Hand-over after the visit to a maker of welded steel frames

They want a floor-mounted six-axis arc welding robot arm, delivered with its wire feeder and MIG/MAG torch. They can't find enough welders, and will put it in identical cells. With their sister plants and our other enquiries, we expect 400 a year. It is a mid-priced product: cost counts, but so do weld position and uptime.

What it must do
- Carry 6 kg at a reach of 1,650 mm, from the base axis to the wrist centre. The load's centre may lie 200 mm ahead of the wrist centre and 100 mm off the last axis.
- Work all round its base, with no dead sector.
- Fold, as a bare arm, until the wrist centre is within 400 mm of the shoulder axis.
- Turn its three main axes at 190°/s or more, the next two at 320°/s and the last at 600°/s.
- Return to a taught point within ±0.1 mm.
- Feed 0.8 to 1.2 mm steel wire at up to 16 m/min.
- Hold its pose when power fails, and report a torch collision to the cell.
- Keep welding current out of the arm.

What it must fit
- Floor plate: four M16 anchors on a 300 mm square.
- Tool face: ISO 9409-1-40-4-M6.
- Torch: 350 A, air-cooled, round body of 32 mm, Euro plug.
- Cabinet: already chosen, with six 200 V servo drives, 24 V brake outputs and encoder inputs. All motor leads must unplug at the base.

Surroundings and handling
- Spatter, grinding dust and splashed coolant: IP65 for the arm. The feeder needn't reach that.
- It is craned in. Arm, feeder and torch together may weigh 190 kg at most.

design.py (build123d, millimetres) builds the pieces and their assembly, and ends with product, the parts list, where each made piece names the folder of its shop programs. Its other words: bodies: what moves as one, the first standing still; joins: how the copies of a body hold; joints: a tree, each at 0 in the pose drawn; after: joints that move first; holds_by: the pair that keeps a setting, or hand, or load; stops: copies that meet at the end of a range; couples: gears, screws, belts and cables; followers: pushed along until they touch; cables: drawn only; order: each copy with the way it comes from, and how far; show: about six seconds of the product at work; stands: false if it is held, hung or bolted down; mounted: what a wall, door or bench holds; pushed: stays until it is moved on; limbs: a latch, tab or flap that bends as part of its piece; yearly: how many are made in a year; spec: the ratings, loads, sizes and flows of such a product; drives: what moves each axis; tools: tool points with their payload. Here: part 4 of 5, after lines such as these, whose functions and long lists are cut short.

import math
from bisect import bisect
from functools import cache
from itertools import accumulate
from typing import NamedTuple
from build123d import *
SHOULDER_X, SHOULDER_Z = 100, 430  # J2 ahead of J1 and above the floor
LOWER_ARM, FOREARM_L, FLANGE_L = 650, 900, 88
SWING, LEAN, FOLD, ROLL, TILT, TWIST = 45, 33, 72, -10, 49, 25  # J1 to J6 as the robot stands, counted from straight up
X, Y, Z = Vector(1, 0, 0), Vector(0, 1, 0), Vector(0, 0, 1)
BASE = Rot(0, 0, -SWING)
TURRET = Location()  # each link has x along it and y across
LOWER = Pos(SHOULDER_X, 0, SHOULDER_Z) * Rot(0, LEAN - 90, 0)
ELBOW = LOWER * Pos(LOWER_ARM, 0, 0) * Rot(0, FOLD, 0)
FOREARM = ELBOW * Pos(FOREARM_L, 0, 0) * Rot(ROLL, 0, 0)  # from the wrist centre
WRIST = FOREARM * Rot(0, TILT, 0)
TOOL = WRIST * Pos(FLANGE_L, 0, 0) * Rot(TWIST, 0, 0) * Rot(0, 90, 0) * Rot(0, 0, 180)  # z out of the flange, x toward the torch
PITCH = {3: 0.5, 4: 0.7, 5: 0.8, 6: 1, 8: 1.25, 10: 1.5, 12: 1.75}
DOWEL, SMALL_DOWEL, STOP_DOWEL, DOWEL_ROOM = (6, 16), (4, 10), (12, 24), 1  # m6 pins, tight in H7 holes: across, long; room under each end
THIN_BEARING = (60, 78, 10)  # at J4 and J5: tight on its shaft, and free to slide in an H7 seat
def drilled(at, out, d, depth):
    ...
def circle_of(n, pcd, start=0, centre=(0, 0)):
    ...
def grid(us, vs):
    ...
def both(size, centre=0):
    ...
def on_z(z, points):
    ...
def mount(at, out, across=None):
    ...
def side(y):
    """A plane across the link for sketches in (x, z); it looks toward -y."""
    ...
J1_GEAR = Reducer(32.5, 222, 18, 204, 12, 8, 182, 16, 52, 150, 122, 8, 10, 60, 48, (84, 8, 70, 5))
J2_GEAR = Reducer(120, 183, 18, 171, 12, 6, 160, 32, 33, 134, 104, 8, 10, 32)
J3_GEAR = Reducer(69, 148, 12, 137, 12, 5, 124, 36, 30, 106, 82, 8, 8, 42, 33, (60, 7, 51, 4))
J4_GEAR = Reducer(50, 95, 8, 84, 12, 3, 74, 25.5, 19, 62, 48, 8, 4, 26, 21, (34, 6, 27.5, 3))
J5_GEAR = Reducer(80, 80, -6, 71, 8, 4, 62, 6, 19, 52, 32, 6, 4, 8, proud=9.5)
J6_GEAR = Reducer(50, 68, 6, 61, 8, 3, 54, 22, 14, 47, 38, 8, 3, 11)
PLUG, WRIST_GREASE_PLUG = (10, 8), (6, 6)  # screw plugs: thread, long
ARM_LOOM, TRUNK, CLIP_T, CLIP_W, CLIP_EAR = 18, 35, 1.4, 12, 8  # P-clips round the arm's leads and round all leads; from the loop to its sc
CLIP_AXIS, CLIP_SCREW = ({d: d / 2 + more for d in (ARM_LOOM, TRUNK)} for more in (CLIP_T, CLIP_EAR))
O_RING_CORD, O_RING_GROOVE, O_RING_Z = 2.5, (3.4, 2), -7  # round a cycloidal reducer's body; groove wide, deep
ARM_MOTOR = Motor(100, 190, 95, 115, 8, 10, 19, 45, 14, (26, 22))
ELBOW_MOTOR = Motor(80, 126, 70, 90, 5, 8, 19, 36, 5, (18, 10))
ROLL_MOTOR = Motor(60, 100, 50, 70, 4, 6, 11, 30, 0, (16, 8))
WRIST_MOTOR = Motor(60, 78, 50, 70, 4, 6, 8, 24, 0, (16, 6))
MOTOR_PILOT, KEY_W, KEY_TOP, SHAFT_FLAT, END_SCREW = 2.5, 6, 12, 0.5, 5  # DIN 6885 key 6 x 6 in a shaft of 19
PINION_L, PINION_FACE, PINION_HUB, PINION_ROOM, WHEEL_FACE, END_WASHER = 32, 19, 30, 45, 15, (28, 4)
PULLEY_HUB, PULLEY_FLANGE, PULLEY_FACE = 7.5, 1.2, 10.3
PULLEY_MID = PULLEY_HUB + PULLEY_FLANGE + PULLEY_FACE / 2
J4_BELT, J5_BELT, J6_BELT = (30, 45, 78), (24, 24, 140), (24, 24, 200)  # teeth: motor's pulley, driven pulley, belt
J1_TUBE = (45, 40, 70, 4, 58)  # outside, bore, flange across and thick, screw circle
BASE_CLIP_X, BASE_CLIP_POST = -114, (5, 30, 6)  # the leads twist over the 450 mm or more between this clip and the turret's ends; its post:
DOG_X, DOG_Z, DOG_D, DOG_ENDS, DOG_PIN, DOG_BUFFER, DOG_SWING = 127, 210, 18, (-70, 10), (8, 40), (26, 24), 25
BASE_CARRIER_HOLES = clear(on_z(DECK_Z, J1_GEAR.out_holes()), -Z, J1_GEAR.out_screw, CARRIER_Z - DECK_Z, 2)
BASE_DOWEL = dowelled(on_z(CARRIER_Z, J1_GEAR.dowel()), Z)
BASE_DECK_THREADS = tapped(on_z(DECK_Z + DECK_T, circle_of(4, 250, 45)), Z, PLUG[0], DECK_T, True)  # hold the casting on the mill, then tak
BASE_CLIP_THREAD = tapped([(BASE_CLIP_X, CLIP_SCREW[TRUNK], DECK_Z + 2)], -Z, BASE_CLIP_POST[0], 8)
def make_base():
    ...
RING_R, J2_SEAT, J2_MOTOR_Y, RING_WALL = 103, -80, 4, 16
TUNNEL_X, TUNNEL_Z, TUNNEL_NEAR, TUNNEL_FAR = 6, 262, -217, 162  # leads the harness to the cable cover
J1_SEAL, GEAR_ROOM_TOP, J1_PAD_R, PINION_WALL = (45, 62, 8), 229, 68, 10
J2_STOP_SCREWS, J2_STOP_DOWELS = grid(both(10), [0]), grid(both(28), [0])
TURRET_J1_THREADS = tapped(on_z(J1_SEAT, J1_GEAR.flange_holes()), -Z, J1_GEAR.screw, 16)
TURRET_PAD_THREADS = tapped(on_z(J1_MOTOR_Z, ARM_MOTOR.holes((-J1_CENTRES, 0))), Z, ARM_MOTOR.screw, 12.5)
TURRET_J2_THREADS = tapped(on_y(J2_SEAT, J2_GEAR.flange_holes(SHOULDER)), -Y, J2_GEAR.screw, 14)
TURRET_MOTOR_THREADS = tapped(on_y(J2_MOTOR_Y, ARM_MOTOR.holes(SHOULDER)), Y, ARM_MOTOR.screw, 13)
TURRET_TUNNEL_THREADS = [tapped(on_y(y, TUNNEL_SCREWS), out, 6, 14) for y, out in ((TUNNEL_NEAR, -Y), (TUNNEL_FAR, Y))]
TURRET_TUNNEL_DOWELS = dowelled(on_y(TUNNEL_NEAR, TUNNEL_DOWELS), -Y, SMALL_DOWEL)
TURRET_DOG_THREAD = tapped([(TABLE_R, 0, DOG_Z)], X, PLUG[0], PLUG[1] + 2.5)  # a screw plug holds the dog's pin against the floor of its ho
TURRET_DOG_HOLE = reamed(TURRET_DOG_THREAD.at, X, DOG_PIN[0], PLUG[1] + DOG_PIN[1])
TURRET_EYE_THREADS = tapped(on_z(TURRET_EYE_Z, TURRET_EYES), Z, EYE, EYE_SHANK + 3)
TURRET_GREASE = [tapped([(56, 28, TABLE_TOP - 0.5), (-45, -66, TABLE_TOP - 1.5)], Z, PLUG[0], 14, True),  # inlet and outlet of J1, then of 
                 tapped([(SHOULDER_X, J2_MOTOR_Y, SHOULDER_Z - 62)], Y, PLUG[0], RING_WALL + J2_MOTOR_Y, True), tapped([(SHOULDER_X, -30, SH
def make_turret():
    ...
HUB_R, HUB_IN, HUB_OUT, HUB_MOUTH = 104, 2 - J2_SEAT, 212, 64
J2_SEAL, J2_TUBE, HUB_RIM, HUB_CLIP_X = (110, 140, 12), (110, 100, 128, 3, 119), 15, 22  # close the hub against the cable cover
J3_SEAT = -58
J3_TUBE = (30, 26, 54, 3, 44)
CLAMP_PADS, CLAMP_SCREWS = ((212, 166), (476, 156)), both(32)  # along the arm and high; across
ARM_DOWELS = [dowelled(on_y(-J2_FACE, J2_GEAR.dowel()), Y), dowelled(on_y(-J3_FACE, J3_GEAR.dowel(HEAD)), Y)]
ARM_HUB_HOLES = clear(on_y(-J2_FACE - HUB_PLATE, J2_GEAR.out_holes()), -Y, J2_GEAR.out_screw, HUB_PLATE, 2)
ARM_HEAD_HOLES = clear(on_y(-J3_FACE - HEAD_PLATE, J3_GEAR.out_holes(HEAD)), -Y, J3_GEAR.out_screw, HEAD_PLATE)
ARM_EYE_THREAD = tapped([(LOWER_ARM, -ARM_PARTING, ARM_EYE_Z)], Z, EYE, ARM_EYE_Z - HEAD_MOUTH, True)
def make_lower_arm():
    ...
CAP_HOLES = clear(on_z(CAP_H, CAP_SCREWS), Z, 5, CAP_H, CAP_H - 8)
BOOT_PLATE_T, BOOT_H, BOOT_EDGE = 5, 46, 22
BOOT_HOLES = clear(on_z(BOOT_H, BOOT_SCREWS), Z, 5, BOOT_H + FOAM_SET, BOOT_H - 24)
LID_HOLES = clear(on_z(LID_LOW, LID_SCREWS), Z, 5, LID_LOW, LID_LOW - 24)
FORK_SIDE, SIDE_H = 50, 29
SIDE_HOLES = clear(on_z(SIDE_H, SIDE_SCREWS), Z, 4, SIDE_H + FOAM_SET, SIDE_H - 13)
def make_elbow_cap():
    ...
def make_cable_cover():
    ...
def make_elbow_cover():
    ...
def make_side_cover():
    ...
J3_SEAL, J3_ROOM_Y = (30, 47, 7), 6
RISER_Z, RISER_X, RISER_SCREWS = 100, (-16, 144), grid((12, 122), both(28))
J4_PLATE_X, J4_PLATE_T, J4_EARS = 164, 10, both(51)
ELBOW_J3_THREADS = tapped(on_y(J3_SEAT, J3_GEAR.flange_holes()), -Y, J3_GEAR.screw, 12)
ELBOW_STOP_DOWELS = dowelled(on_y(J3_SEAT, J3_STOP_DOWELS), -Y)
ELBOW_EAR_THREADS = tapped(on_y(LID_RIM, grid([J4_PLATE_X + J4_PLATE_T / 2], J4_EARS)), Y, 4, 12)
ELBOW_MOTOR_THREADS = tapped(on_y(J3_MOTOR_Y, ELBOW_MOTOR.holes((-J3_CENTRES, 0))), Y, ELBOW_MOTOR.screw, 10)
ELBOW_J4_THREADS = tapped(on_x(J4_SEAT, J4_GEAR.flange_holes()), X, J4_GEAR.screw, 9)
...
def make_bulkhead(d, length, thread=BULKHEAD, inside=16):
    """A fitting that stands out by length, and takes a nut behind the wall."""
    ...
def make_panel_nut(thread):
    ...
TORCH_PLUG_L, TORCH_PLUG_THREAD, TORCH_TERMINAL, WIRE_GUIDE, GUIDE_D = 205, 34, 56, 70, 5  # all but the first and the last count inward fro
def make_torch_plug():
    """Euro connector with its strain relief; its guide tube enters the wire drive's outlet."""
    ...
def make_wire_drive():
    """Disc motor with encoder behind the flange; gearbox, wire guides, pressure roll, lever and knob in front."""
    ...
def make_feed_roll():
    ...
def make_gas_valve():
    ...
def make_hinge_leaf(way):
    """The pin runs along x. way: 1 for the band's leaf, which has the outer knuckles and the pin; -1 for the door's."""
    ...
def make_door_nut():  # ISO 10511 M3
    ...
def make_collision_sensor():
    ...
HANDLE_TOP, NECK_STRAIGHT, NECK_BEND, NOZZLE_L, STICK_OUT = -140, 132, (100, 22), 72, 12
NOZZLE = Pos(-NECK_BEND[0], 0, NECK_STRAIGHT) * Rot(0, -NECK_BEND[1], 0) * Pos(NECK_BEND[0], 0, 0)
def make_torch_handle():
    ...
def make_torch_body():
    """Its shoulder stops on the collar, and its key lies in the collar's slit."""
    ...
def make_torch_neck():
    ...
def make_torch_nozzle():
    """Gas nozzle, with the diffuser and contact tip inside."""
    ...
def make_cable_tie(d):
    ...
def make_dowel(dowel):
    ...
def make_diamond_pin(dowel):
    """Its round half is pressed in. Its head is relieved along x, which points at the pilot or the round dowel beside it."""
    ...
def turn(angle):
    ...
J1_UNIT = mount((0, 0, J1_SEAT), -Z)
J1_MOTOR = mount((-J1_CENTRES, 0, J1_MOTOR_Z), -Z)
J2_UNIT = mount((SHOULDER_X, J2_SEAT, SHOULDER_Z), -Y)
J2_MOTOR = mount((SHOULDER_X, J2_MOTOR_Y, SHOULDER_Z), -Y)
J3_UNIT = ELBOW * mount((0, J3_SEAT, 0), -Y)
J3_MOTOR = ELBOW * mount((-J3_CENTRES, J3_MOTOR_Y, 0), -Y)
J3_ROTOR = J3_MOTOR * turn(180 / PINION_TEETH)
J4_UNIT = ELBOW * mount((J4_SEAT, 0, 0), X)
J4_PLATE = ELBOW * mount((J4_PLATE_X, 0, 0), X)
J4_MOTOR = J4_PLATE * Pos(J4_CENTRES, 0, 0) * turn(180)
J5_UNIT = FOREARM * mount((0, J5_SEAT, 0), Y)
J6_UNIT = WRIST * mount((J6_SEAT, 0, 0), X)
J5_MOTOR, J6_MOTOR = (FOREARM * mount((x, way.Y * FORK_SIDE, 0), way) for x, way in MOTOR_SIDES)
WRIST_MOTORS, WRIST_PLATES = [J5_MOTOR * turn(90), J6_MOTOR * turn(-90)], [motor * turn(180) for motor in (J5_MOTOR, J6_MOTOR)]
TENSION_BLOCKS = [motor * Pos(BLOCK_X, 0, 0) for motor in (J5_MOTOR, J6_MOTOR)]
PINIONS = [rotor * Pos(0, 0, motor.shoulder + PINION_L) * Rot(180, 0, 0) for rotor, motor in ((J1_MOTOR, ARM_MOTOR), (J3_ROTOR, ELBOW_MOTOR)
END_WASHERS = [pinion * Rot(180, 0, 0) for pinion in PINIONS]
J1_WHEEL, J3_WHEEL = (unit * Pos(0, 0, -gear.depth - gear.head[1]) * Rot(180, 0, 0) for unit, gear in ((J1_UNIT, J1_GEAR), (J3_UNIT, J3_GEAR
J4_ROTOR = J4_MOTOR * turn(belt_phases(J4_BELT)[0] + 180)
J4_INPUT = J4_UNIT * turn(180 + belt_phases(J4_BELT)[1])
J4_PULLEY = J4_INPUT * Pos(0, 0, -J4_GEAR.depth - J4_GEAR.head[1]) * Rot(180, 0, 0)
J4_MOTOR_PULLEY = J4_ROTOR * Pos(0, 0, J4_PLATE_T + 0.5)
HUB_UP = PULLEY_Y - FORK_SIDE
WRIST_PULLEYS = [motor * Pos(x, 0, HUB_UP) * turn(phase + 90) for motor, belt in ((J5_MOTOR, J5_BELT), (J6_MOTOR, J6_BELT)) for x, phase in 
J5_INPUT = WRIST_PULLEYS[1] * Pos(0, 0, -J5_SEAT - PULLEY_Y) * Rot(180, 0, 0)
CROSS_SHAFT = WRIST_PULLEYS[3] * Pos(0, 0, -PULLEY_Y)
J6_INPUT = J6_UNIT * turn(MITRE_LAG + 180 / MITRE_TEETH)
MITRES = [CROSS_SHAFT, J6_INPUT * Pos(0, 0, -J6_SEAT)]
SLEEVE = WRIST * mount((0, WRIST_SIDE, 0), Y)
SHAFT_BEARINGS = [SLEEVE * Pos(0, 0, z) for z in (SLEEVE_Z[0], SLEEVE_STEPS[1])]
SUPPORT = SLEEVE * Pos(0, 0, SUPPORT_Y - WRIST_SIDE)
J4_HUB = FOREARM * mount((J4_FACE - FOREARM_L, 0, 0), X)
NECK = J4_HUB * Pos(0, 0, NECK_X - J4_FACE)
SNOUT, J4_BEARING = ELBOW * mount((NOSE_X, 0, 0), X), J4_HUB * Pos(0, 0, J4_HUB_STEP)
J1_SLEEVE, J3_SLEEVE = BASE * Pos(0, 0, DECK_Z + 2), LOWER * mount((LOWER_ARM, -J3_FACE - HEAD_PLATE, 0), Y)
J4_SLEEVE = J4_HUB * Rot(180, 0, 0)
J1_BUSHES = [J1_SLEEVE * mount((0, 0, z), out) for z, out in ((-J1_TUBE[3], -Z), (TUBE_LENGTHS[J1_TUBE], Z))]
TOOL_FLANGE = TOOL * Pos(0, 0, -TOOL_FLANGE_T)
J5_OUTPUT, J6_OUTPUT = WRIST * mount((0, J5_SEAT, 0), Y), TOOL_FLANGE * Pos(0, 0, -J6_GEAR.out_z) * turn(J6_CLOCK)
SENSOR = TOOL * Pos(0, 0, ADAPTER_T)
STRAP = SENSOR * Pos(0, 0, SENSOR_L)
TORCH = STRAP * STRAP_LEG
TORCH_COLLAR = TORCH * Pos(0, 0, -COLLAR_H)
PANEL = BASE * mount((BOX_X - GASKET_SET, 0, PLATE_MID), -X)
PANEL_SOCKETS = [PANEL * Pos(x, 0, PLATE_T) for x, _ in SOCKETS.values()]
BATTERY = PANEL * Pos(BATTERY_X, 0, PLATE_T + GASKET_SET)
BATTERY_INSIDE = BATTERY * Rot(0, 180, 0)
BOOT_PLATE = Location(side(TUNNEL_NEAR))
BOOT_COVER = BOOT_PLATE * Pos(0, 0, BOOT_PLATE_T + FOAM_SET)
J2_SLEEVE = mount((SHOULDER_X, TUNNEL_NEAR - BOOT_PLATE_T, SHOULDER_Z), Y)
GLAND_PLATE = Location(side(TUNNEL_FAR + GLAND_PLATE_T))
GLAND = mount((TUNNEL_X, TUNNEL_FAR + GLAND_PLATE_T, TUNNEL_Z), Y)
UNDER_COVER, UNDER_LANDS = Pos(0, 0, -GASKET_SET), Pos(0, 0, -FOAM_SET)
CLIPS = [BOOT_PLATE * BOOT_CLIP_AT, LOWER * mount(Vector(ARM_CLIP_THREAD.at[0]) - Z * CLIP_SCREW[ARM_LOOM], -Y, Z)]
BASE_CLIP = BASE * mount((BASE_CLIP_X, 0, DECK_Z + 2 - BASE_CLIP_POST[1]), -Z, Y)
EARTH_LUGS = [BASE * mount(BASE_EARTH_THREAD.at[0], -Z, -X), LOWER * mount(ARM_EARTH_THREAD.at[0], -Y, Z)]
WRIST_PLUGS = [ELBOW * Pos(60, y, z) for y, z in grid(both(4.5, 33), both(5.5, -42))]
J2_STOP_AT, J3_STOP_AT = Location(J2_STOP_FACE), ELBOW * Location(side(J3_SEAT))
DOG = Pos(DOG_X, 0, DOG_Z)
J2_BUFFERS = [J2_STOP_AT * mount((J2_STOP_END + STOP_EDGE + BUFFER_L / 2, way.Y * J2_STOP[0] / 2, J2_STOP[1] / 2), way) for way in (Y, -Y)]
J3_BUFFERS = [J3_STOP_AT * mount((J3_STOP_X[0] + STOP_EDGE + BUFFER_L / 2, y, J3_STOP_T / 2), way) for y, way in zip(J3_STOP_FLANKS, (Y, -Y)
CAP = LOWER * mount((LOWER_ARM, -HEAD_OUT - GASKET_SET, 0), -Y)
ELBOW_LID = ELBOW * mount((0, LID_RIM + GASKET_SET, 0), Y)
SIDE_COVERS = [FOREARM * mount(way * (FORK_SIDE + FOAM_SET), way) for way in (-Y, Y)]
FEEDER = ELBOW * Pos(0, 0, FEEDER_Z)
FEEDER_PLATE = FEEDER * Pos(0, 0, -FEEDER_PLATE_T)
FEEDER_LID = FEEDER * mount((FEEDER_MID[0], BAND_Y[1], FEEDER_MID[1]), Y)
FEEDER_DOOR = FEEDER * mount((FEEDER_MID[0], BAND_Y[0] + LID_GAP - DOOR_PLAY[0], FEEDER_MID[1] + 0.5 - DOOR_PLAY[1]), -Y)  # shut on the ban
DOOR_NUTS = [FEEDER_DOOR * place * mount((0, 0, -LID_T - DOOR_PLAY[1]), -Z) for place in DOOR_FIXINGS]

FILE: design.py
SOCKET_BLOCK = FEEDER * mount((SOCKET_BLOCK_X, BAND_MID, WIRE_Z), X)
WIRE_DRIVE = FEEDER * mount((DRIVE_X, BAND_Y[1], DRIVE_Z), -Y)
GAS_VALVE = FEEDER * mount((VALVE_AT[0], BAND_Y[1] - FRAME_T, VALVE_AT[1]), -Y)
FITTINGS = {name: FEEDER * mount((FEEDER_X[0], BAND_MID, z), -X, Z) * turn(30) for name, z in REAR_FITTINGS.items()}
TORCH_PLUG = FEEDER * mount((FEEDER_X[1], BAND_MID, WIRE_Z), X)
BEHIND_WALL = Pos(0, 0, -BAND_T - 5)
HINGES, HINGE_LEAVES = [FEEDER * Pos(x, BAND_Y[0], FEEDER_H) for x in HINGE_X], [FEEDER_DOOR * leaf for leaf in DOOR_LEAVES]
CATCH = FEEDER * mount((FEEDER_X[1], BAND_Y[0], CATCH_Z), X, -Y)
ARM_CLAMPS = [LOWER * mount((x, -high - CLAMP[1], 0), X, Z) for x, high in CLAMP_PADS]  # on the bundle's axis, y outward
TAIL_CLAMP = FEEDER * mount((BUNDLE_CLAMP_AT[0], BUNDLE_ARM_Y + BUNDLE_ARM_T + CLAMP[1], BUNDLE_CLAMP_AT[1]), -X, Z)
CLAMP_HALVES = [Pos(0, 0, -CLAMP[2] / 2) * turn(angle) for angle in (180, 0)]


# ---------------------------------------------------------------- Screws
class Screws(NamedTuple):
    standard: str
    d: int
    length: int
    places: list


def seated(frames, cut, lift=0):
    """Where the heads of screws sit in clearance holes, or so far above threads."""
    frames = frames if isinstance(frames, list) else [frames]
    return [frame * mount(Vector(at) + cut.out * (lift - cut.head[1]), cut.out) for frame in frames for at in cut.at]


def cap_screws(d, length, places):
    return Screws("ISO4762", d, length, places)


def button_screws(d, length, places):
    return Screws("ISO7380", d, length, places)


def spots(frames, points, z, out=Z):
    return seated(frames, drilled(on_z(z, points), out, 0, 0))


def set_screws(frames, bore, z):
    return Screws("ISO4026", *SET_SCREW, [frame * mount((bore / 2 - SHAFT_FLAT + SET_SCREW[1], 0, z), X) for frame in frames])


SCREWS = {
    "J1 case screw": cap_screws(8, 30, seated(TURRET, TURRET_J1_THREADS, J1_GEAR.flange_t)),
    "J1 carrier screw": cap_screws(10, 35, seated(BASE, BASE_CARRIER_HOLES)),
    "J1 gear screw": cap_screws(5, 16, seated(J1_WHEEL, WHEEL_HOLES[J1_GEAR])),
    "J1 tube screw": cap_screws(4, 12, seated(J1_SLEEVE, TUBE_HOLES[J1_TUBE])),
    "J1 motor screw": cap_screws(8, 20, seated(TURRET, TURRET_PAD_THREADS, ARM_MOTOR.flange_t)),
    "End screw": Screws("ISO10642", END_SCREW, 16, spots(END_WASHERS, [(0, 0)], END_WASHER[1])),
    "J2 case screw": cap_screws(6, 30, seated(TURRET, TURRET_J2_THREADS, J2_GEAR.flange_t)),
    "J2 carrier screw": cap_screws(10, 30, seated(LOWER, ARM_HUB_HOLES)),
    "J2 motor screw": cap_screws(8, 20, seated(TURRET, TURRET_MOTOR_THREADS, ARM_MOTOR.flange_t)),
    "J2 end screw": cap_screws(END_SCREW, 50, seated(J2_UNIT, J2_INPUT_HOLE)),
    "J2 stop screw": cap_screws(10, 25, seated(J2_STOP_AT, J2_STOP_HOLES)),
    "J3 case screw": cap_screws(5, 22, seated(ELBOW, ELBOW_J3_THREADS, J3_GEAR.flange_t)),
    "J3 carrier screw": cap_screws(8, 25, seated(LOWER, ARM_HEAD_HOLES)),
    "J3 gear screw": cap_screws(4, 16, seated(J3_WHEEL, WHEEL_HOLES[J3_GEAR])),
    "J3 tube screw": cap_screws(4, 10, seated(J3_SLEEVE, TUBE_HOLES[J3_TUBE])),
    "J3 motor screw": cap_screws(5, 16, seated(ELBOW, ELBOW_MOTOR_THREADS, ELBOW_MOTOR.flange_t)),
    "J3 stop screw": cap_screws(6, 20, seated(J3_STOP_AT, J3_STOP_HOLES)),
    "J4 case screw": cap_screws(3, 16, seated(ELBOW, ELBOW_J4_THREADS, J4_GEAR.flange_t)),
    "J4 hub screw": cap_screws(4, 50, seated(J4_HUB, J4_HUB_HOLES)),
    "J4 pulley screw": cap_screws(3, 12, seated(J4_PULLEY, J4_PULLEY_HOLES)),
    "J4 housing screw": cap_screws(4, 16, seated(SNOUT, SNOUT_HOLES)),
    "J4 motor screw": cap_screws(4, 14, seated(J4_PLATE, J4_PLATE_THREADS, ROLL_MOTOR.flange_t)),
    "J4 plate screw": cap_screws(4, 22, seated(J4_PLATE, J4_PLATE_EARS)),
    "J4 set screw": set_screws([J4_MOTOR_PULLEY], ROLL_MOTOR.shaft_d, PULLEY_HUB / 2),
    "Forearm screw": cap_screws(6, 25, seated(NECK, NECK_WALL_HOLES)),
    "Fork screw": cap_screws(8, 35, spots(NECK, NECK_SCREWS, NECK_L + FORK_BACK)),
    "Access plug": Screws("ISO4026", *PLUG, seated(FOREARM, FORK_ACCESS, -3)),
    "Wrist grease plug": Screws("ISO4026", *WRIST_GREASE_PLUG, [place for cut in WRIST_GREASE for place in seated(WRIST, cut, -0.5)]),
    "J5 case screw": cap_screws(4, 14, seated(FOREARM, FORK_J5_THREADS, -J5_GEAR.flange_t)),
    "J5 output screw": cap_screws(4, 12, seated(WRIST, WRIST_J5_HOLES)),
    "Sleeve screw": cap_screws(3, 16, seated(SLEEVE, SLEEVE_HOLES)),
    "J6 case screw": cap_screws(3, 12, seated(WRIST, WRIST_J6_THREADS, J6_GEAR.flange_t)),
    "Flange screw": cap_screws(3, 10, seated(TOOL_FLANGE, FLANGE_HOLES)),
    "Wrist motor screw": cap_screws(4, 10, spots(WRIST_MOTORS, WRIST_MOTOR.holes(), -WRIST_MOTOR.flange_t, -Z)),
    "Motor plate screw": cap_screws(4, 10, spots(WRIST_PLATES, MOTOR_PLATE_SCREWS, MOTOR_PLATE_T)),
    "Block screw": cap_screws(4, 25, seated(TENSION_BLOCKS, BLOCK_HOLES)),
    "Tension screw": cap_screws(4, 25, seated(TENSION_BLOCKS, BLOCK_CROSS_HOLE)),
    "Pulley set screw": set_screws(WRIST_PULLEYS, WRIST_MOTOR.shaft_d, PULLEY_HUB / 2),
    "Mitre set screw": set_screws(MITRES, SHAFT_BEARING[0], MITRE_SET),
    "Grease plug": Screws("ISO4026", *PLUG, [place for link, cuts in ((TURRET, TURRET_GREASE), (ELBOW, ELBOW_GREASE)) for cut in cuts for place in seated(link, cut)]),
    "Deck plug": Screws("ISO4026", *PLUG, seated(BASE, BASE_DECK_THREADS)),
    "Dog pin plug": Screws("ISO4026", *PLUG, seated(TURRET, TURRET_DOG_THREAD)),
    "J2 tube screw": cap_screws(3, 8, seated(J2_SLEEVE, TUBE_HOLES[J2_TUBE])),
    "Clip screw": button_screws(5, 8, spots(CLIPS, [(CLIP_SCREW[ARM_LOOM], 0)], 3) + spots(BASE_CLIP, [(CLIP_SCREW[TRUNK], 0)], 3)),
    "Earth screw": cap_screws(4, 8, spots(EARTH_LUGS, [(0, 0)], EARTH_T)),
    "Connector plate screw": button_screws(5, 16, spots(PANEL, PANEL_SCREWS, PLATE_T)),
    "Socket screw": cap_screws(4, 10, [place for socket, points in zip(PANEL_SOCKETS, SOCKET_SCREWS.values()) for place in spots(socket, points, 5)]),
    "Battery cover screw": button_screws(4, 12, spots(BATTERY, BATTERY_SCREWS, PLATE_T)),
    "Battery screw": button_screws(3, 6, spots(BATTERY_INSIDE, PACK_SCREWS, 2)),
    "Board screw": button_screws(3, 6, spots(BATTERY_INSIDE, BOARD_POSTS, POST_L + BOARD[2])),
    "Gland plate screw": button_screws(6, 16, seated(TURRET, TURRET_TUNNEL_THREADS[1], GLAND_PLATE_T)),
    "Gland screw": cap_screws(4, 16, spots(GLAND, GLAND_SCREWS, GLAND_L - 5)),
    "Cover plate screw": cap_screws(6, 16, seated(TURRET, TURRET_TUNNEL_THREADS[0], BOOT_PLATE_T)),
    "Cable cover screw": cap_screws(5, 30, seated(BOOT_COVER, BOOT_HOLES)),
    "Cap screw": cap_screws(5, 16, seated(CAP, CAP_HOLES)),
    "Elbow cover screw": cap_screws(5, 35, seated(ELBOW_LID, LID_HOLES)),
    "Side cover screw": cap_screws(4, 20, seated(SIDE_COVERS, SIDE_HOLES)),
    "Riser screw": Screws("ISO10642", 8, 50, spots(FEEDER, RISER_SCREWS, 0)),
    "Band screw": cap_screws(6, 10, spots(FEEDER, BAND_SCREWS, BAND_T)),
    "Frame screw": cap_screws(6, 12, spots(FEEDER, FRAME_SCREWS, FRAME_T)),
    "Drive screw": cap_screws(4, 8, spots(WIRE_DRIVE, [(x - DRIVE_X, z - DRIVE_Z) for x, z in DRIVE_SCREWS], -3, -Z)),
    "Valve screw": button_screws(4, 6, spots(GAS_VALVE, VALVE_SCREWS, 2)),
    "Feeder lid screw": Screws("ISO10642", 4, 10, seated(FEEDER_LID, FEEDER_LID_HOLES)),
    "Socket block screw": cap_screws(6, 16, seated(SOCKET_BLOCK, SOCKET_BLOCK_THREADS, FRAME_T)),
    "Hinge screw": button_screws(3, 6, spots(HINGES, HINGE_SCREWS, HINGE_T)),
    "Door screw": button_screws(3, 12, spots(HINGE_LEAVES, [(u, -v) for u, v in HINGE_SCREWS], HINGE_T)),
    "Keeper screw": cap_screws(3, 8, [FEEDER_DOOR * DOOR_KEEPER]),
    "Catch screw": button_screws(3, 5, spots(CATCH, CATCH_SCREWS, CATCH_T)),
    "Bundle arm screw": cap_screws(6, 16, spots(FEEDER, BUNDLE_ARM_SCREWS, BUNDLE_ARM_T)),
    "Clamp screw": cap_screws(6, 55, seated([clamp * CLAMP_HALVES[1] for clamp in ARM_CLAMPS], CLAMP_HOLES)),
    "Tail clamp screw": cap_screws(6, 50, seated(TAIL_CLAMP * CLAMP_HALVES[1], CLAMP_HOLES)),
    "Adapter screw": cap_screws(6, 16, seated(TOOL, ADAPTER_HOLES, ADAPTER_WASHER[2])),
    "Sensor screw": cap_screws(5, 16, spots(SENSOR, SENSOR_SCREWS, 6)),
    "Strap screw": cap_screws(5, 16, spots(STRAP, STRAP_SCREWS, STRAP_T)),
    "Collar screw": cap_screws(5, 16, spots(TORCH, COLLAR_SCREWS, STRAP_T)),
    "Pinch screw": cap_screws(6, 50, seated(TORCH_COLLAR, TORCH_COLLAR_PINCH[0])),
}
EYES = seated(LOWER, ARM_EYE_THREAD) + seated(TURRET, TURRET_EYE_THREADS)


def dowels(dowel, *joints):
    """(body, the copy that it is pressed into, place) of each dowel, from the mouths of that copy's holes."""
    return dowel, [(body, copy, mouth * Pos(0, 0, -dowel[1] / 2)) for body, copy, mouths in joints for mouth in mouths]


def clocked(mouths, angle):
    return [mouth * turn(angle) for mouth in mouths]


# A pilot or one round dowel centres each joint, and a diamond pin clocks it; in the stops the round dowel lies in the line of the blow
J2_STOP_MOUTHS, J3_STOP_MOUTHS = spots(J2_STOP_AT, J2_STOP_DOWELS, 0), clocked(seated(ELBOW, ELBOW_STOP_DOWELS), 90)
DOWEL_PAIRS = [("turret", "Turret-1", seated(TURRET, TURRET_TUNNEL_DOWELS)), ("flange", "Torch strap-1", clocked(spots(STRAP, STRAP_DOWELS, 0, -Z), 90)),
               ("flange", "Torch collar-1", clocked(seated(TORCH_COLLAR, TORCH_COLLAR_DOWELS), 90))]
DIAMOND_PINS = {
    "Diamond pin": dowels(DOWEL, ("base", "Base-1", seated(BASE, BASE_DOWEL)), *(("lower arm", "Lower arm-1", seated(LOWER, cut)) for cut in ARM_DOWELS),
                          ("forearm", "Fork-1", seated(FOREARM, FORK_DOWEL)), ("flange", "Tool flange-1", seated(TOOL_FLANGE, FLANGE_DOWEL)),
                          ("forearm", "J4 hub-1", seated(J4_HUB, J4_HUB_DOWELS[1])), ("elbow", "Elbow housing-1", J3_STOP_MOUTHS[1:])),
    "Small diamond pin": dowels(SMALL_DOWEL, *((body, copy, mouths[1:]) for body, copy, mouths in DOWEL_PAIRS), ("forearm", "J4 hub-1", seated(J4_HUB, J4_HUB_DOWELS[0])),
                                ("wrist", "Wrist body-1", seated(WRIST, WRIST_DOWEL)), ("flange", "Tool flange-1", spots(J6_OUTPUT, J6_GEAR.dowel(), J6_GEAR.out_z, -Z)),
                                ("flange", "Torch adapter-1", clocked(seated(TOOL, ADAPTER_SENSOR_DOWEL), SENSOR_CLOCK))),
    "Stop diamond pin": dowels(STOP_DOWEL, ("turret", "Turret-1", J2_STOP_MOUTHS[1:])),
}
ROUND_DOWELS = {
    "Dowel": dowels(DOWEL, ("elbow", "Elbow housing-1", J3_STOP_MOUTHS[:1])),
    "Small dowel": dowels(SMALL_DOWEL, *((body, copy, mouths[:1]) for body, copy, mouths in DOWEL_PAIRS)),
    "Stop dowel": dowels(STOP_DOWEL, ("turret", "Turret-1", J2_STOP_MOUTHS[:1])),
    "Dog pin": dowels(DOG_PIN, ("turret", "Turret-1", seated(TURRET, TURRET_DOG_HOLE, -DOG_PIN[1] / 2 - PLUG[1]))),
}
DOWELS = ROUND_DOWELS | DIAMOND_PINS


def pinned(name):
    dowel, copies = DOWELS[name]
    return placed(make_diamond_pin(dowel) if name in DIAMOND_PINS else make_dowel(dowel), [place for _, _, place in copies])


def fitted(name):
    standard, d, length, places = SCREWS[name]
    return placed(make_screw(standard, d, length), places)


def placed(piece, places):
    return [place * piece for place in places]


# ---------------------------------------------------------------- Cables
FRAMES = {"base": BASE, "turret": TURRET, "lower arm": LOWER, "elbow": ELBOW, "forearm": FOREARM, "flange": TORCH}
WIRE, TORCH_CABLE, EARTH = 5, 26, "#b9c22e plastic"
ARM_LEADS = [(7, 0, 0), *((WIRE, u, v) for u, v in circle_of(7, 12.4, 100))]  # power and encoder of J3 to J6: across, and place in their loom
LOOMS_APART = 8.8  # the two looms lie so far off the axis of the J1 tube


def way(body, *points, frame=None):
    """Stations (body, place, direction or None) from (x, y, z) or (x, y, z, direction) in a link's own coordinates."""
    frame = frame or FRAMES[body]
    return [(body, (frame * Pos(p[:3])).position, (frame * Pos(p[3])).position - frame.position if len(p) > 3 else None) for p in points]


def smooth(stations):
    """Where a station has no direction, the cable runs from the one before toward the next."""
    places = [place for _, place, _ in stations]
    chords = [(b - a).normalized() for a, b in zip(places, places[1:])]
    return [(body, place, (chords[max(k - 1, 0)] + chords[min(k, len(chords) - 1)] if heading is None else heading).normalized()) for k, (body, place, heading) in enumerate(stations)]


def cable(d, finish, stations):
    return {"d": d, "finish": finish, "through": [[body, [round(v, 2) for v in place], [round(v, 4) for v in heading]] for body, place, heading in smooth(stations)]}


def loom(stations, leads, across=X):
    """Cables side by side along one way; across is their u at its start."""
    strands, across = [[] for _ in leads], Vector(across)
    for body, place, heading in smooth(stations):
        across = (across - heading * across.dot(heading)).normalized()
        for strand, (_, u, v) in zip(strands, leads):
            strand.append((body, place + across * u + heading.cross(across) * v, heading))
    return strands


def from_sockets():
    """All twelve leads, through the base's clip and a slack loop up into the J1 tube."""
    leads = [(d, u, v + way * LOOMS_APART) for way, part in ((1, SHOULDER_LEADS), (-1, ARM_LEADS)) for d, u, v in part]
    stations = way("base", *((0, end, CLIP_AXIS[TRUNK], Y) for end in both(CLIP_W / 2)), frame=BASE_CLIP) + way("base", (-56, 0, 48, X), (0, 0, 104, Z))
    return loom(stations, [(d, *tuple(Vector(u, v).rotate(Axis.Z, SWING - 90))[:2]) for d, u, v in leads], BASE.y_axis.direction)


def up_the_arm():
    """Through tunnel, cable cover, hub, lower arm and J3 tube; it twists along the axis of each joint."""
    return (way("turret", (0, -LOOMS_APART, 238, Z), (TUNNEL_X / 2, -40, TUNNEL_Z + 4, -Y), (TUNNEL_X, -214, TUNNEL_Z, -Y), (14, -243, 290, (0.35, 0, 1)))
            + way("turret", *((0, end, CLIP_AXIS[ARM_LOOM], Y) for end in both(CLIP_W / 2)), frame=CLIPS[0])
            + way("turret", (80, -246, 398, (0.55, 0, 1)), (SHOULDER_X, -218, SHOULDER_Z, Y)) + way("lower arm", (-14, -172, 0, Y))
            + way("lower arm", *((0, -end, CLIP_AXIS[ARM_LOOM], -Y) for end in both(CLIP_W / 2)), frame=CLIPS[1])
            + way("lower arm", (108, -141, 0, X), (210, -122, 0, X), (476, -114, 0, X), (570, -118, 0, X), (LOWER_ARM - 27, -132, 0, X), (LOWER_ARM, -105, 0, Y), (LOWER_ARM, -40, 0, Y))
            + way("elbow", (0, 24, 0, Y)))

def harness():
    plug = lambda body, frame, motor, k, *points: way(body, *((motor.plugs()[k][0] + p[0], p[1], motor.plugs()[k][2] + p[2], *p[3:]) for p in points), frame=frame)
    from_front = lambda body, frame, motor, k: plug(body, frame, motor, k, (16, 0, 0, -X), (0, 0, 0, -X))
    gland = TUNNEL_FAR + GLAND_PLATE_T + GLAND_L
    shoulder = loom(way("turret", (0, LOOMS_APART, 233, Z), (TUNNEL_X / 2, 50, TUNNEL_Z + 11, Y), (TUNNEL_X, TUNNEL_FAR - 10, TUNNEL_Z, Y), (TUNNEL_X, gland + 4, TUNNEL_Z, Y)), SHOULDER_LEADS)
    tails = [way("turret", (-40, 230, 270, (-1, 0, 0.3)), (-86, 194, 304), (-88, 140, 338)) + from_front("turret", J1_MOTOR * turn(-90), ARM_MOTOR, 0),
             way("turret", (-40, 232, 252, -X), (-98, 204, 300), (-92, 150, 396)) + from_front("turret", J1_MOTOR * turn(-90), ARM_MOTOR, 1),
             way("turret", (8, 230, 304, Z), (-14, 204, 376), (-30, 140, 424, (0, -1, 0.3))) + from_front("turret", J2_MOTOR * turn(180), ARM_MOTOR, 0),
             way("turret", (-4, 216, 300, Z), (-30, 214, 380), (-22, 184, 426)) + from_front("turret", J2_MOTOR * turn(180), ARM_MOTOR, 1),
             way("elbow", (-4, 52, 2), (-12, 75, 2, Y)), way("elbow", (-2, 60, 12), (-3, 92, 8), (-12, 119, 2, Y)),
             way("elbow", (22, 46, 20), (62, 38, 36), (94, 35, 36, X), (114, 53, 35, Y)), way("elbow", (16, 52, 16), (48, 60, 32), (72, J4_CENTRES, 34, X)),
             *(way("elbow", (-36, 14, 18), (1, 0, 0, X), frame=frame) for frame in WRIST_PLUGS)]
    runs = [(d, way("base", (*grid(both(8), (-17, 0, 17))[k // 2], -17, -Z), frame=PANEL_SOCKETS[k % 2]) + trunk + strand + tail)
            for k, ((d, _, _), trunk, strand, tail) in enumerate(zip(SHOULDER_LEADS + ARM_LEADS, from_sockets(), shoulder + loom(up_the_arm(), ARM_LEADS), tails))]
    wrist = loom(way("elbow", (120, 16, -31), (142, 3, -8), (168, 0, 0, X)) + way("forearm", (J4_FACE + 20 - FOREARM_L, 0, 0, X), (FORK_X + FORK_BACK + 5, 0, 0, X)),
                 [(WIRE, u, v) for u, v in grid(both(0.52 * WIRE), both(0.52 * WIRE))], ELBOW.y_axis.direction)
    for frame, strand, (x, y) in zip(WRIST_PLUGS, wrist, [(x, out.Y * (FORK_SIDE + z)) for x, out in MOTOR_SIDES for _, _, z in WRIST_MOTOR.plugs()]):
        over = [(J6_MOTOR_X - 36, y, 42, X), (J6_MOTOR_X + 26, y, 42, X)] if x > J6_MOTOR_X else [(J6_MOTOR_X - 40, y, 34, X)]
        runs.append((WIRE, way("elbow", (WRIST_PLUG[0] - 1, 0, 0, X), frame=frame) + strand + way("forearm", *over, (x - WRIST_MOTOR.plug[0] / 2 + 1, y, 34, X))))
    cables = [cable(d, ("black rubber", "#2f7d3a plastic")[k % 2], run) for k, (d, run) in enumerate(runs)]
    cables += [cable(4, EARTH, way("base", (0, 32, -17, -Z), frame=PANEL_SOCKETS[0]) + way("base", (-165, -52, 80, X)) + way("base", (13, 0, 2.1, -X), frame=EARTH_LUGS[0])),
               cable(3, EARTH, way("lower arm", (13, 0, 2.1, X), (26, 0, 14, Z), (4, -6, 28, -X), frame=EARTH_LUGS[1]) + way("lower arm", (LOWER_ARM + 10.6, -105, 0, Y), (LOWER_ARM + 10.6, -40, 0, Y))
                     + way("elbow", (3.3, 24, 10, Y), (-6, 52, 8), (-12, 75, 2, Y)))]
    reach = BATTERY_X - SOCKETS["signal"][0]
    return cables + [cable(3, "red plastic", way("base", (0, 0, POST_L + 6, Z), (20, 0, POST_L + 24, X), (reach - 22, 0, POST_L + 18), (reach - 14, 0, 23, -Z), frame=BATTERY_INSIDE)),
                     *(cable(1.5, finish, way("base", (6 * pole, 25, 8, Y), (PACK_PLUG[0] + pole, 38, 18, Z), (PACK_PLUG[0] + pole, PACK_PLUG[1], POST_L + 8, -Y), frame=BATTERY_INSIDE))
                       for pole, finish in ((-1, "red plastic"), (1, "black plastic")))]


# The loop behind the elbow is long enough to bend on 3.5 diameters or more as J3 turns
BUNDLE_WAY = smooth(way("turret", (-420, -470, BUNDLE_D / 2, X), (-150, -400, 24), (40, -320, 130), (142, -292, 312), (204, -268, 440))
                    + way("lower arm", (130, -222, -22), *((x, -high - CLAMP[1], 0, X) for x, high in CLAMP_PADS), (540, -190, 48), (542, -192, 131), (503, -174, 246))
                    + way("elbow", (-447, -117, -103), (-584, -45, -72), (-642, 10, 23), (-620, 31, 120), (-532, 19, 212))
                    + way("elbow", (0, 0, 24, -Z), (0, 0, -46, -Z), frame=TAIL_CLAMP))
TIES = [mount(*BUNDLE_WAY[k][1:], BUNDLE_WAY[k][2].cross(Y)) * turn(angle) for k, angle in ((4, 90), (5, 0), (8, 0))]
TIES += [mount((BUNDLE_WAY[6][1] + BUNDLE_WAY[7][1]) / 2, BUNDLE_WAY[7][1] - BUNDLE_WAY[6][1], -Y)]
TORCH_WAY = smooth(way("elbow", (FEEDER_X[1] + TORCH_PLUG_L - 2, BAND_MID, FEEDER_Z + WIRE_Z, X), (634, BAND_MID, 292), (847, -10, 335), (985, -20, 360), (1085, -32, 344), (1130, -45, 285),
                       (1105, -52, 200), (1067, -52, 135), (1055, -52, 115)) + way("flange", (0, 0, HANDLE_TOP + 2, Z)))
TORCH_TIED = (1, 5, 7)  # where ties hold the collision sensor's lead to the torch cable
TORCH_TIES = [mount(*TORCH_WAY[k][1:], TORCH_WAY[k][2].cross(Y)) * turn(-90) for k in TORCH_TIED]
CONDUIT = [(75, 70, 1182), (93, 130, 1079), (262, 220, 866), (415, 260, 750), (580, 300, 670), (786, 340, 639), (961, 380, 660), (1120, 420, 720), (1231, 450, 791),
           (1342, 480, 890), (1391, 500, 984), (1332, 510, 1045), (1203, 520, 1045), (1081, 530, 990), (1040, 540, 905), (1084, 550, 823), (1272, 570, 722)]


def welding_leads():
    (x0, x1), y, port = FEEDER_X, BAND_MID, BAND_Y[1] - FRAME_T - 18
    feeder = lambda *points: way("elbow", *points, frame=FEEDER)
    split = lambda dy, dz: way("elbow", (dz, dy, -40, -Z), frame=TAIL_CLAMP)
    into = lambda name: feeder((x0 - 48, y, REAR_FITTINGS[name], X))
    inside = lambda name: feeder((x0 + 15, y, REAR_FITTINGS[name], X))
    terminal = x1 - (TORCH_PLUG_THREAD + TORCH_TERMINAL) / 2
    beside = [(body, place + heading.cross(Y).normalized() * (TORCH_CABLE / 2 + (-3 if k in TORCH_TIED else 3)), -heading) for k, (body, place, heading) in enumerate(TORCH_WAY)][1:-1]
    return [cable(BUNDLE_D, "#1c2438 rubber", BUNDLE_WAY),
            cable(12, "black rubber", split(0, 9) + feeder((-250, y, 150)) + into("motor")),
            cable(12, "black rubber", split(8, 0) + feeder((-240, y + 10, 116)) + into("signal")),
            cable(14, "#c8324a rubber", split(-7, 0) + feeder((-240, y - 10, 106)) + into("current")),
            cable(10, "#c8324a rubber", split(0, -9) + feeder((-240, y, 90), (-170, y, 58)) + into("gas")),
            cable(12, "#2b8fe0 plastic", feeder((x0 - 48, y, WIRE_Z, -X), (-220, 20, 134), (-330, 40, 130), (-400, 44, 90)) + way("base", *CONDUIT, frame=TURRET)),
            cable(TORCH_CABLE, "black rubber", TORCH_WAY),
            cable(4, "black rubber", way("flange", (0, -31, 60, -Y), (24, -46, 58, X), frame=SENSOR) + way("flange", (0, -24, -110, -Z)) + beside[::-1]
                  + feeder((x1 + TORCH_PLUG_L - 20, y, WIRE_Z + 20, -X), (x1 + 150, y, WIRE_Z + 21, -X))),
            cable(1.2, "copper", inside("wire") + feeder((x1 - WIRE_GUIDE + 1, y, WIRE_Z, X))),
            cable(6, "black rubber", inside("motor") + feeder((20, y, 184), (DRIVE_X - DRIVE_WINDOW[0] / 2 + 1, 12, 190, X))),
            cable(4, "black rubber", inside("signal") + feeder((-10, 0, 104), (VALVE_AT[0] - 13, port + 3, VALVE_AT[1] + 34, X))),
            cable(4, "black rubber", inside("signal") + feeder((10, -26, 124), (110, -30, 176), (190, -28, 182), (terminal, y, WIRE_Z + 8, -Z))),
            cable(6, "#c8324a rubber", inside("gas") + feeder((VALVE_AT[0] - 25, port, VALVE_AT[1], X))),
            cable(6, "#c8324a rubber", feeder((VALVE_AT[0] + 25, port, VALVE_AT[1], X), (130, y, 62), (190, y, 80), (terminal - 6, y + 3, WIRE_Z - 7, Z))),
            cable(14, "black rubber", inside("current") + feeder((20, -28, 70), (140, -30, 66), (200, -26, 84), (terminal + 2, -12, WIRE_Z - 6, Z))),
            cable(5, "black rubber", feeder((x1 + 16, y, WIRE_Z - 24, -Z), (x1 + 50, y, 58), (x1 + 120, y, 50), (x1 + 150, y, 90), (x1 + 144, y, WIRE_Z - 24, Z))),
            cable(8, "black rubber", feeder((x1 + 32, y, WIRE_Z - 24, -Z), (x1 + 54, y - 10, 72), (x1 + 110, y - 10, 28))),  # the torch's blow-out hose, capped
            cable(5, "black rubber", feeder((x0 - 48, y, REAR_FITTINGS["signal"], -X), (-156, -24, 88), (-148, -56, 46), (-124, -68, 6), (-136, -88, -34), (-168, -120, -78), (-156, -160, -136))
                  + [(*BUNDLE_WAY[9][:2], None)])]  # takes the collision sensor's contact to the robot's cabinet


if __name__ == "__main__":
    arm_motor, arm_rotor = make_motor_case(ARM_MOTOR), make_motor_rotor(ARM_MOTOR)
    support_rings, shaft_rings = make_bearing_rings(*THIN_BEARING), make_bearing_rings(*SHAFT_BEARING)
    clamp_half = make_bundle_clamp()
    assembly = Compound(children=[
        BASE * make_base(),  # Base-1
        PANEL * UNDER_COVER * make_connector_gasket(),  # Connector gasket-1
        PANEL * make_connector_plate(),  # Connector plate-1
        PANEL_SOCKETS[0] * make_socket("power"),  # Power socket-1
        PANEL_SOCKETS[1] * make_socket("signal"),  # Signal socket-1
        BATTERY * UNDER_COVER * make_battery_gasket(),  # Battery gasket-1
        BATTERY * make_battery_cover(),  # Battery cover-1
        BATTERY_INSIDE * make_battery_pack(),  # Battery pack-1
        *placed(make_post(3, POST_L, PLATE_T), spots(BATTERY_INSIDE, BOARD_POSTS, 0)),  # Board post
        BATTERY_INSIDE * Pos(0, 0, POST_L) * make_battery_board(),  # Battery board-1
        J1_SLEEVE * make_j1_cable_tube(),  # J1 cable tube-1
        *placed(make_cable_bush(), J1_BUSHES),  # J1 cable bush
        *placed(make_post(*BASE_CLIP_POST), seated(BASE, BASE_CLIP_THREAD)),  # Clip post
        BASE_CLIP * make_cable_clip(TRUNK),  # Base clip-1
        BASE * J1_UNIT * make_reducer_output(J1_GEAR),  # J1 reducer carrier-1
        J1_UNIT * make_reducer_case(J1_GEAR),  # J1 reducer case-1
        J1_UNIT * make_hollow_input(J1_GEAR),  # J1 reducer input-1
        J1_UNIT * Pos(0, 0, O_RING_Z) * make_o_ring(J1_GEAR),  # J1 O ring-1
        J1_WHEEL * make_j1_centre_gear(),  # J1 centre gear-1
        Pos(0, 0, GEAR_ROOM_TOP + J1_SEAL[2]) * Rot(180, 0, 0) * make_lip_seal(*J1_SEAL),  # J1 lip seal-1
        make_turret(),  # Turret-1
        DOG * make_j1_stop_dog(),  # J1 stop dog-1
        DOG * Pos(0, 0, DOG_ENDS[0] + 1) * make_ring(DOG_D, DOG_BUFFER[0], 0, DOG_BUFFER[1]),  # J1 buffer-1
        *placed(arm_motor, [J1_MOTOR * turn(-90), J2_MOTOR * turn(180)]),  # Arm motor
        *placed(arm_rotor, [J1_MOTOR, J2_MOTOR]),  # Arm motor rotor
        *placed(make_pinion(), PINIONS),  # Pinion
        *placed(make_end_washer(), END_WASHERS),  # End washer
        J2_UNIT * make_reducer_case(J2_GEAR),  # J2 reducer case-1
        LOWER * mount((0, J2_SEAT, 0), -Y) * make_reducer_output(J2_GEAR),  # J2 reducer carrier-1
        J2_UNIT * make_j2_input_gear(),  # J2 reducer input gear-1
        J2_UNIT * Pos(0, 0, O_RING_Z) * make_o_ring(J2_GEAR),  # J2 O ring-1
        J2_STOP_AT * make_j2_stop(),  # J2 stop-1
        *placed(make_j2_buffer(), J2_BUFFERS),  # J2 buffer
        GLAND_PLATE * make_gland_plate(),  # Gland plate-1
        GLAND * make_gland(),  # Cable gland-1
        BOOT_PLATE * make_cable_cover_plate(),  # Cable cover plate-1
        J2_SLEEVE * make_j2_cable_tube(),  # J2 cable tube-1
        LOWER * mount((0, -HUB_OUT, 0), Y) * make_lip_seal(*J2_SEAL),  # J2 lip seal-1
        *placed(make_cable_clip(ARM_LOOM), CLIPS),  # Cable clip
        *placed(make_earth_lug(), EARTH_LUGS),  # Earth lug
        *placed(make_wrist_plug(), WRIST_PLUGS),  # Wrist plug
        BOOT_COVER * UNDER_LANDS * make_cable_cover_gasket(),  # Cable cover gasket-1
        BOOT_COVER * make_cable_cover(),  # Cable cover-1
        LOWER * make_lower_arm(),  # Lower arm-1
        CAP * UNDER_COVER * make_elbow_cap_gasket(),  # Elbow cap gasket-1
        CAP * make_elbow_cap(),  # Elbow cap-1
        *placed(make_eye_bolt(), EYES),  # Eye bolt
        *placed(clamp_half, [clamp * half for clamp in ARM_CLAMPS for half in CLAMP_HALVES]),  # Bundle clamp
        *placed(make_cable_tie(BUNDLE_D), TIES),  # Cable tie
        *placed(make_cable_tie(TORCH_CABLE), TORCH_TIES),  # Torch cable tie
        J3_SLEEVE * make_j3_cable_tube(),  # J3 cable tube-1
        LOWER * mount((LOWER_ARM, J3_SEAT, 0), -Y) * make_reducer_output(J3_GEAR),  # J3 reducer carrier-1
        J3_UNIT * make_reducer_case(J3_GEAR),  # J3 reducer case-1
        J3_UNIT * make_hollow_input(J3_GEAR),  # J3 reducer input-1
        J3_UNIT * Pos(0, 0, O_RING_Z) * make_o_ring(J3_GEAR),  # J3 O ring-1
        J3_WHEEL * make_j3_centre_gear(),  # J3 centre gear-1
        ELBOW * mount((0, J3_ROOM_Y + J3_SEAL[2], 0), -Y) * make_lip_seal(*J3_SEAL),  # J3 lip seal-1
        ELBOW * make_elbow_housing(),  # Elbow housing-1
        J3_MOTOR * make_motor_case(ELBOW_MOTOR),  # J3 motor-1
        J3_ROTOR * make_motor_rotor(ELBOW_MOTOR),  # J3 motor rotor-1
        J3_STOP_AT * make_j3_stop(),  # J3 stop-1
        *placed(make_j3_buffer(), J3_BUFFERS),  # J3 buffer
        J4_PLATE * make_j4_motor_plate(),  # J4 motor plate-1
        *placed(make_ring(4.1, 8, 0, SHIM), seated(ELBOW, ELBOW_EAR_THREADS)),  # Belt shim
        J4_MOTOR * turn(-90) * make_motor_case(ROLL_MOTOR),  # J4 motor-1
        J4_ROTOR * make_motor_rotor(ROLL_MOTOR),  # J4 motor rotor-1
        J4_MOTOR_PULLEY * make_timing_pulley(J4_BELT[0], ROLL_MOTOR.shaft_d),  # J4 motor pulley-1
        J4_MOTOR * Pos(0, 0, J4_PLATE_T + 0.5 + PULLEY_MID) * make_belt(J4_BELT),  # J4 belt-1
        J4_PULLEY * make_j4_pulley(),  # J4 pulley-1
        J4_UNIT * make_reducer_case(J4_GEAR),  # J4 reducer case-1
        J4_INPUT * make_hollow_input(J4_GEAR),  # J4 reducer input-1
        J4_HUB * Pos(0, 0, -J4_GEAR.out_z) * make_reducer_output(J4_GEAR),  # J4 reducer output-1
        ELBOW_LID * UNDER_COVER * make_elbow_cover_gasket(),  # Elbow cover gasket-1
        ELBOW_LID * make_elbow_cover(),  # Elbow cover-1
        J4_HUB * make_j4_hub(),  # J4 hub-1
        J4_SLEEVE * make_j4_cable_tube(),  # J4 cable tube-1
        SNOUT * make_j4_bearing_housing(),  # J4 bearing housing-1
        NECK * make_forearm_extension(),  # Forearm extension-1
        FOREARM * make_fork(),  # Fork-1
        *placed(make_wrist_motor_plate(), WRIST_PLATES),  # Wrist motor plate
        *placed(make_tension_block(), TENSION_BLOCKS),  # Tension block
        *placed(make_motor_case(WRIST_MOTOR), WRIST_MOTORS),  # Wrist motor
        *placed(make_motor_rotor(WRIST_MOTOR), [pulley * Pos(0, 0, -HUB_UP) for pulley in WRIST_PULLEYS[::2]]),  # Wrist motor rotor
        *placed(make_timing_pulley(J5_BELT[0], WRIST_MOTOR.shaft_d), WRIST_PULLEYS),  # Wrist pulley
        J5_MOTOR * Pos(0, 0, HUB_UP + PULLEY_MID) * make_belt(J5_BELT),  # J5 belt-1
        J6_MOTOR * Pos(0, 0, HUB_UP + PULLEY_MID) * make_belt(J6_BELT),  # J6 belt-1
        *placed(make_side_cover_gasket(), [cover * UNDER_LANDS for cover in SIDE_COVERS]),  # Side cover gasket
        *placed(make_side_cover(), SIDE_COVERS),  # Side cover
        J5_UNIT * make_reducer_case(J5_GEAR),  # J5 reducer case-1
        J5_INPUT * make_solid_input(J5_GEAR, -CROSS_SHAFT_Z[1] - J5_SEAT),  # J5 reducer input-1
        J5_OUTPUT * make_reducer_output(J5_GEAR),  # J5 reducer output-1
        WRIST * make_wrist_body(),  # Wrist body-1
        SLEEVE * make_bearing_sleeve(),  # Bearing sleeve-1
        *placed(support_rings[0], [SUPPORT, J4_BEARING]),  # Support bearing inner
        *placed(support_rings[1], [SUPPORT, J4_BEARING]),  # Support bearing outer
        J4_BEARING * Pos(0, 0, THIN_BEARING[2]) * make_ring(*J4_SPACER[:2], 0, J4_SPACER[2]),  # J4 spacer-1
        SLEEVE * make_ring(*J4_SPACER[:2], 0, J4_SPACER[2]),  # J5 spacer-1
        *placed(shaft_rings[0], SHAFT_BEARINGS),  # Shaft bearing inner
        *placed(shaft_rings[1], SHAFT_BEARINGS),  # Shaft bearing outer
        CROSS_SHAFT * make_cross_shaft(),  # Cross shaft-1
        SLEEVE * mount((0, 0, SLEEVE_STEPS[1] - 0.5), -Z) * make_lip_seal(*SHAFT_SEAL),  # Cross shaft lip seal-1
        *placed(make_spacer(MITRE_BACK, MITRE_BACK + MITRE_SHIM), MITRES),  # Mitre shim
        CROSS_SHAFT * make_spacer(WRIST_SIDE + SLEEVE_Z[1], PULLEY_Y),  # Pulley spacer-1
        *placed(make_mitre_gear(), MITRES),  # Mitre gear
        J6_UNIT * make_reducer_case(J6_GEAR),  # J6 reducer case-1
        J6_INPUT * make_j6_input(),  # J6 reducer input-1
        J6_OUTPUT * make_reducer_output(J6_GEAR),  # J6 reducer output-1
        TOOL_FLANGE * make_tool_flange(),  # Tool flange-1
        TOOL * make_torch_adapter(),  # Torch adapter-1
        *placed(make_ring(*ADAPTER_WASHER[:2], 0, ADAPTER_WASHER[2]), seated(TOOL, ADAPTER_HOLES)),  # Adapter washer
        SENSOR * make_collision_sensor(),  # Collision sensor-1
        STRAP * make_torch_strap(),  # Torch strap-1
        TORCH_COLLAR * make_torch_collar(),  # Torch collar-1
        TORCH * make_torch_handle(),  # Torch handle-1
        TORCH * make_torch_body(),  # Torch body-1
        TORCH * make_torch_neck(),  # Torch neck-1
        TORCH * NOZZLE * make_torch_nozzle(),  # Torch nozzle-1
        ELBOW * Pos(0, 0, RISER_Z) * make_feeder_riser(),  # Feeder riser-1
        FEEDER_PLATE * make_feeder_plate(),  # Feeder plate-1
        FEEDER * make_feeder_band(),  # Feeder band-1
        FEEDER * turn(90) * make_feeder_frame(),  # Feeder frame-1
        SOCKET_BLOCK * make_socket_block(),  # Socket block-1
        FEEDER_LID * make_feeder_lid(),  # Feeder lid-1
        *placed(make_post(4, LID_DEPTH, FRAME_T), spots(FEEDER * Location(side(BAND_Y[1])), POSTS, 0, -Z)),  # Short post
        FEEDER_DOOR * make_feeder_door(),  # Feeder door-1
        *placed(make_hinge_leaf(1), HINGES),  # Door hinge
        *placed(make_hinge_leaf(-1), HINGE_LEAVES),  # Door hinge leaf
        *placed(make_door_nut(), DOOR_NUTS),  # Door nut
        CATCH * make_lid_catch(),  # Lid catch-1
        WIRE_DRIVE * make_wire_drive(),  # Wire drive-1
        WIRE_DRIVE * make_feed_roll(),  # Feed roll-1
        GAS_VALVE * make_gas_valve(),  # Gas valve-1
        *placed(make_bulkhead(22, 50), [FITTINGS["motor"], FITTINGS["signal"]]),  # Feeder connector
        FITTINGS["wire"] * make_bulkhead(20, 50),  # Conduit coupling-1
        FITTINGS["current"] * make_bulkhead(22, 50),  # Current terminal-1
        FITTINGS["gas"] * make_bulkhead(16, 50),  # Gas inlet-1
        *placed(make_panel_nut(BULKHEAD), [fitting * BEHIND_WALL for fitting in FITTINGS.values()]),  # Fitting nut
        TORCH_PLUG * make_torch_plug(),  # Torch connector-1
        TORCH_PLUG * BEHIND_WALL * Pos(0, 0, -SOCKET_BLOCK_T) * make_panel_nut(SOCKET_THREAD),  # Torch connector nut-1
        FEEDER * turn(-90) * make_bundle_arm(),  # Bundle arm-1
        *placed(clamp_half, [TAIL_CLAMP * half for half in CLAMP_HALVES]),  # Tail clamp
        *pinned("Dowel"),  # Dowel
        *pinned("Small dowel"),  # Small dowel
        *pinned("Diamond pin"),  # Diamond pin
        *pinned("Small diamond pin"),  # Small diamond pin
        *pinned("Stop dowel"),  # Stop dowel
        *pinned("Stop diamond pin"),  # Stop diamond pin
        *pinned("Dog pin"),  # Dog pin

        *fitted("J1 case screw"),  # J1 case screw
        *fitted("J1 carrier screw"),  # J1 carrier screw
        *fitted("J1 gear screw"),  # J1 gear screw
        *fitted("J1 tube screw"),  # J1 tube screw
        *fitted("J1 motor screw"),  # J1 motor screw
        *fitted("End screw"),  # End screw
        *fitted("J2 case screw"),  # J2 case screw
        *fitted("J2 carrier screw"),  # J2 carrier screw
        *fitted("J2 motor screw"),  # J2 motor screw
        *fitted("J2 end screw"),  # J2 end screw
        *fitted("J2 stop screw"),  # J2 stop screw
        *fitted("J3 case screw"),  # J3 case screw
        *fitted("J3 carrier screw"),  # J3 carrier screw
        *fitted("J3 gear screw"),  # J3 gear screw
        *fitted("J3 tube screw"),  # J3 tube screw
        *fitted("J3 motor screw"),  # J3 motor screw
        *fitted("J3 stop screw"),  # J3 stop screw
        *fitted("J4 case screw"),  # J4 case screw
        *fitted("J4 hub screw"),  # J4 hub screw
        *fitted("J4 pulley screw"),  # J4 pulley screw
        *fitted("J4 housing screw"),  # J4 housing screw
        *fitted("J4 motor screw"),  # J4 motor screw
        *fitted("J4 plate screw"),  # J4 plate screw
        *fitted("J4 set screw"),  # J4 set screw
        *fitted("Forearm screw"),  # Forearm screw
        *fitted("Fork screw"),  # Fork screw
        *fitted("Access plug"),  # Access plug
        *fitted("Wrist grease plug"),  # Wrist grease plug
        *fitted("J5 case screw"),  # J5 case screw
        *fitted("J5 output screw"),  # J5 output screw
        *fitted("Sleeve screw"),  # Sleeve screw
        *fitted("J6 case screw"),  # J6 case screw
        *fitted("Flange screw"),  # Flange screw
        *fitted("Wrist motor screw"),  # Wrist motor screw
        *fitted("Motor plate screw"),  # Motor plate screw
        *fitted("Block screw"),  # Block screw
        *fitted("Tension screw"),  # Tension screw
        *fitted("Pulley set screw"),  # Pulley set screw
        *fitted("Mitre set screw"),  # Mitre set screw
        *fitted("Grease plug"),  # Grease plug
        *fitted("Deck plug"),  # Deck plug
        *fitted("Dog pin plug"),  # Dog pin plug
        *fitted("J2 tube screw"),  # J2 tube screw
        *fitted("Clip screw"),  # Clip screw
        *fitted("Earth screw"),  # Earth screw
        *fitted("Connector plate screw"),  # Connector plate screw
        *fitted("Socket screw"),  # Socket screw
        *fitted("Battery cover screw"),  # Battery cover screw
        *fitted("Battery screw"),  # Battery screw
        *fitted("Board screw"),  # Board screw
        *fitted("Gland plate screw"),  # Gland plate screw
        *fitted("Gland screw"),  # Gland screw
        *fitted("Cover plate screw"),  # Cover plate screw
        *fitted("Cable cover screw"),  # Cable cover screw
        *fitted("Cap screw"),  # Cap screw
        *fitted("Elbow cover screw"),  # Elbow cover screw
        *fitted("Side cover screw"),  # Side cover screw
        *fitted("Riser screw"),  # Riser screw
        *fitted("Band screw"),  # Band screw
        *fitted("Frame screw"),  # Frame screw
        *fitted("Drive screw"),  # Drive screw
        *fitted("Valve screw"),  # Valve screw
        *fitted("Feeder lid screw"),  # Feeder lid screw
        *fitted("Socket block screw"),  # Socket block screw
        *fitted("Hinge screw"),  # Hinge screw
        *fitted("Door screw"),  # Door screw
        *fitted("Keeper screw"),  # Keeper screw
        *fitted("Catch screw"),  # Catch screw
        *fitted("Bundle arm screw"),  # Bundle arm screw
        *fitted("Clamp screw"),  # Clamp screw
        *fitted("Tail clamp screw"),  # Tail clamp screw
        *fitted("Adapter screw"),  # Adapter screw
        *fitted("Sensor screw"),  # Sensor screw
        *fitted("Strap screw"),  # Strap screw
        *fitted("Collar screw"),  # Collar screw
        *fitted("Pinch screw"),  # Pinch screw
    ])


# ---------------------------------------------------------------- The product
def made(folder, material, finish, **more):
    return {"folder": folder, "material": material, "finish": finish, **more}


def bought(name, material, finish, grams, *cuts, male=None, **more):
    """cuts: its tapped holes; male: its outer thread as (d, pitch, from z, to z)."""
    threads = [{"male": False, "d": cut.d, "pitch": PITCH[cut.d], "from": list(at), "to": list(Vector(at) - cut.out * cut.depth)} for cut in cuts for at in cut.at]
    threads += [{"male": male[0] > 0, "d": abs(male[0]), "pitch": male[1], "from": [0, 0, male[2]], "to": [0, 0, male[3]]}] if male else []
    return {"bought": name, "material": material, "finish": finish, "grams": grams, **({"threads": threads} if threads else {}), **more}


def reducer_pieces(joint, gear, name, output, shaft, grams):
    return {f"{joint} reducer case": bought(name, "alloy steel", "grey steel", grams[0]),
            f"{joint} reducer {output}": bought(name, "bearing steel", "bright steel", grams[1], reducer_threads(gear)),
            f"{joint} reducer {shaft}": bought(name, "alloy steel", "bright steel", grams[2], *[input_threads(gear)] if gear.head else [])}


def motor_pieces(piece, motor, name, grams):
    name = f"AC servo motor {name}, 200 V, with 24 V brake and absolute encoder"
    return {piece: bought(name, "aluminium", "black paint", grams[0]), f"{piece} rotor": bought(name, "steel", "bright steel", grams[1], *[shaft_thread(motor)] * bool(motor.shoulder))}


def all_of(*names):
    """Copies: a name without a number stands for all the screws of that name."""
    return [copy for name in names for copy in (some(name, 1, len(SCREWS[name].places)) if name in SCREWS else [name])]


def some(name, first, last):
    return [f"{name}-{k}" for k in range(first, last + 1)]
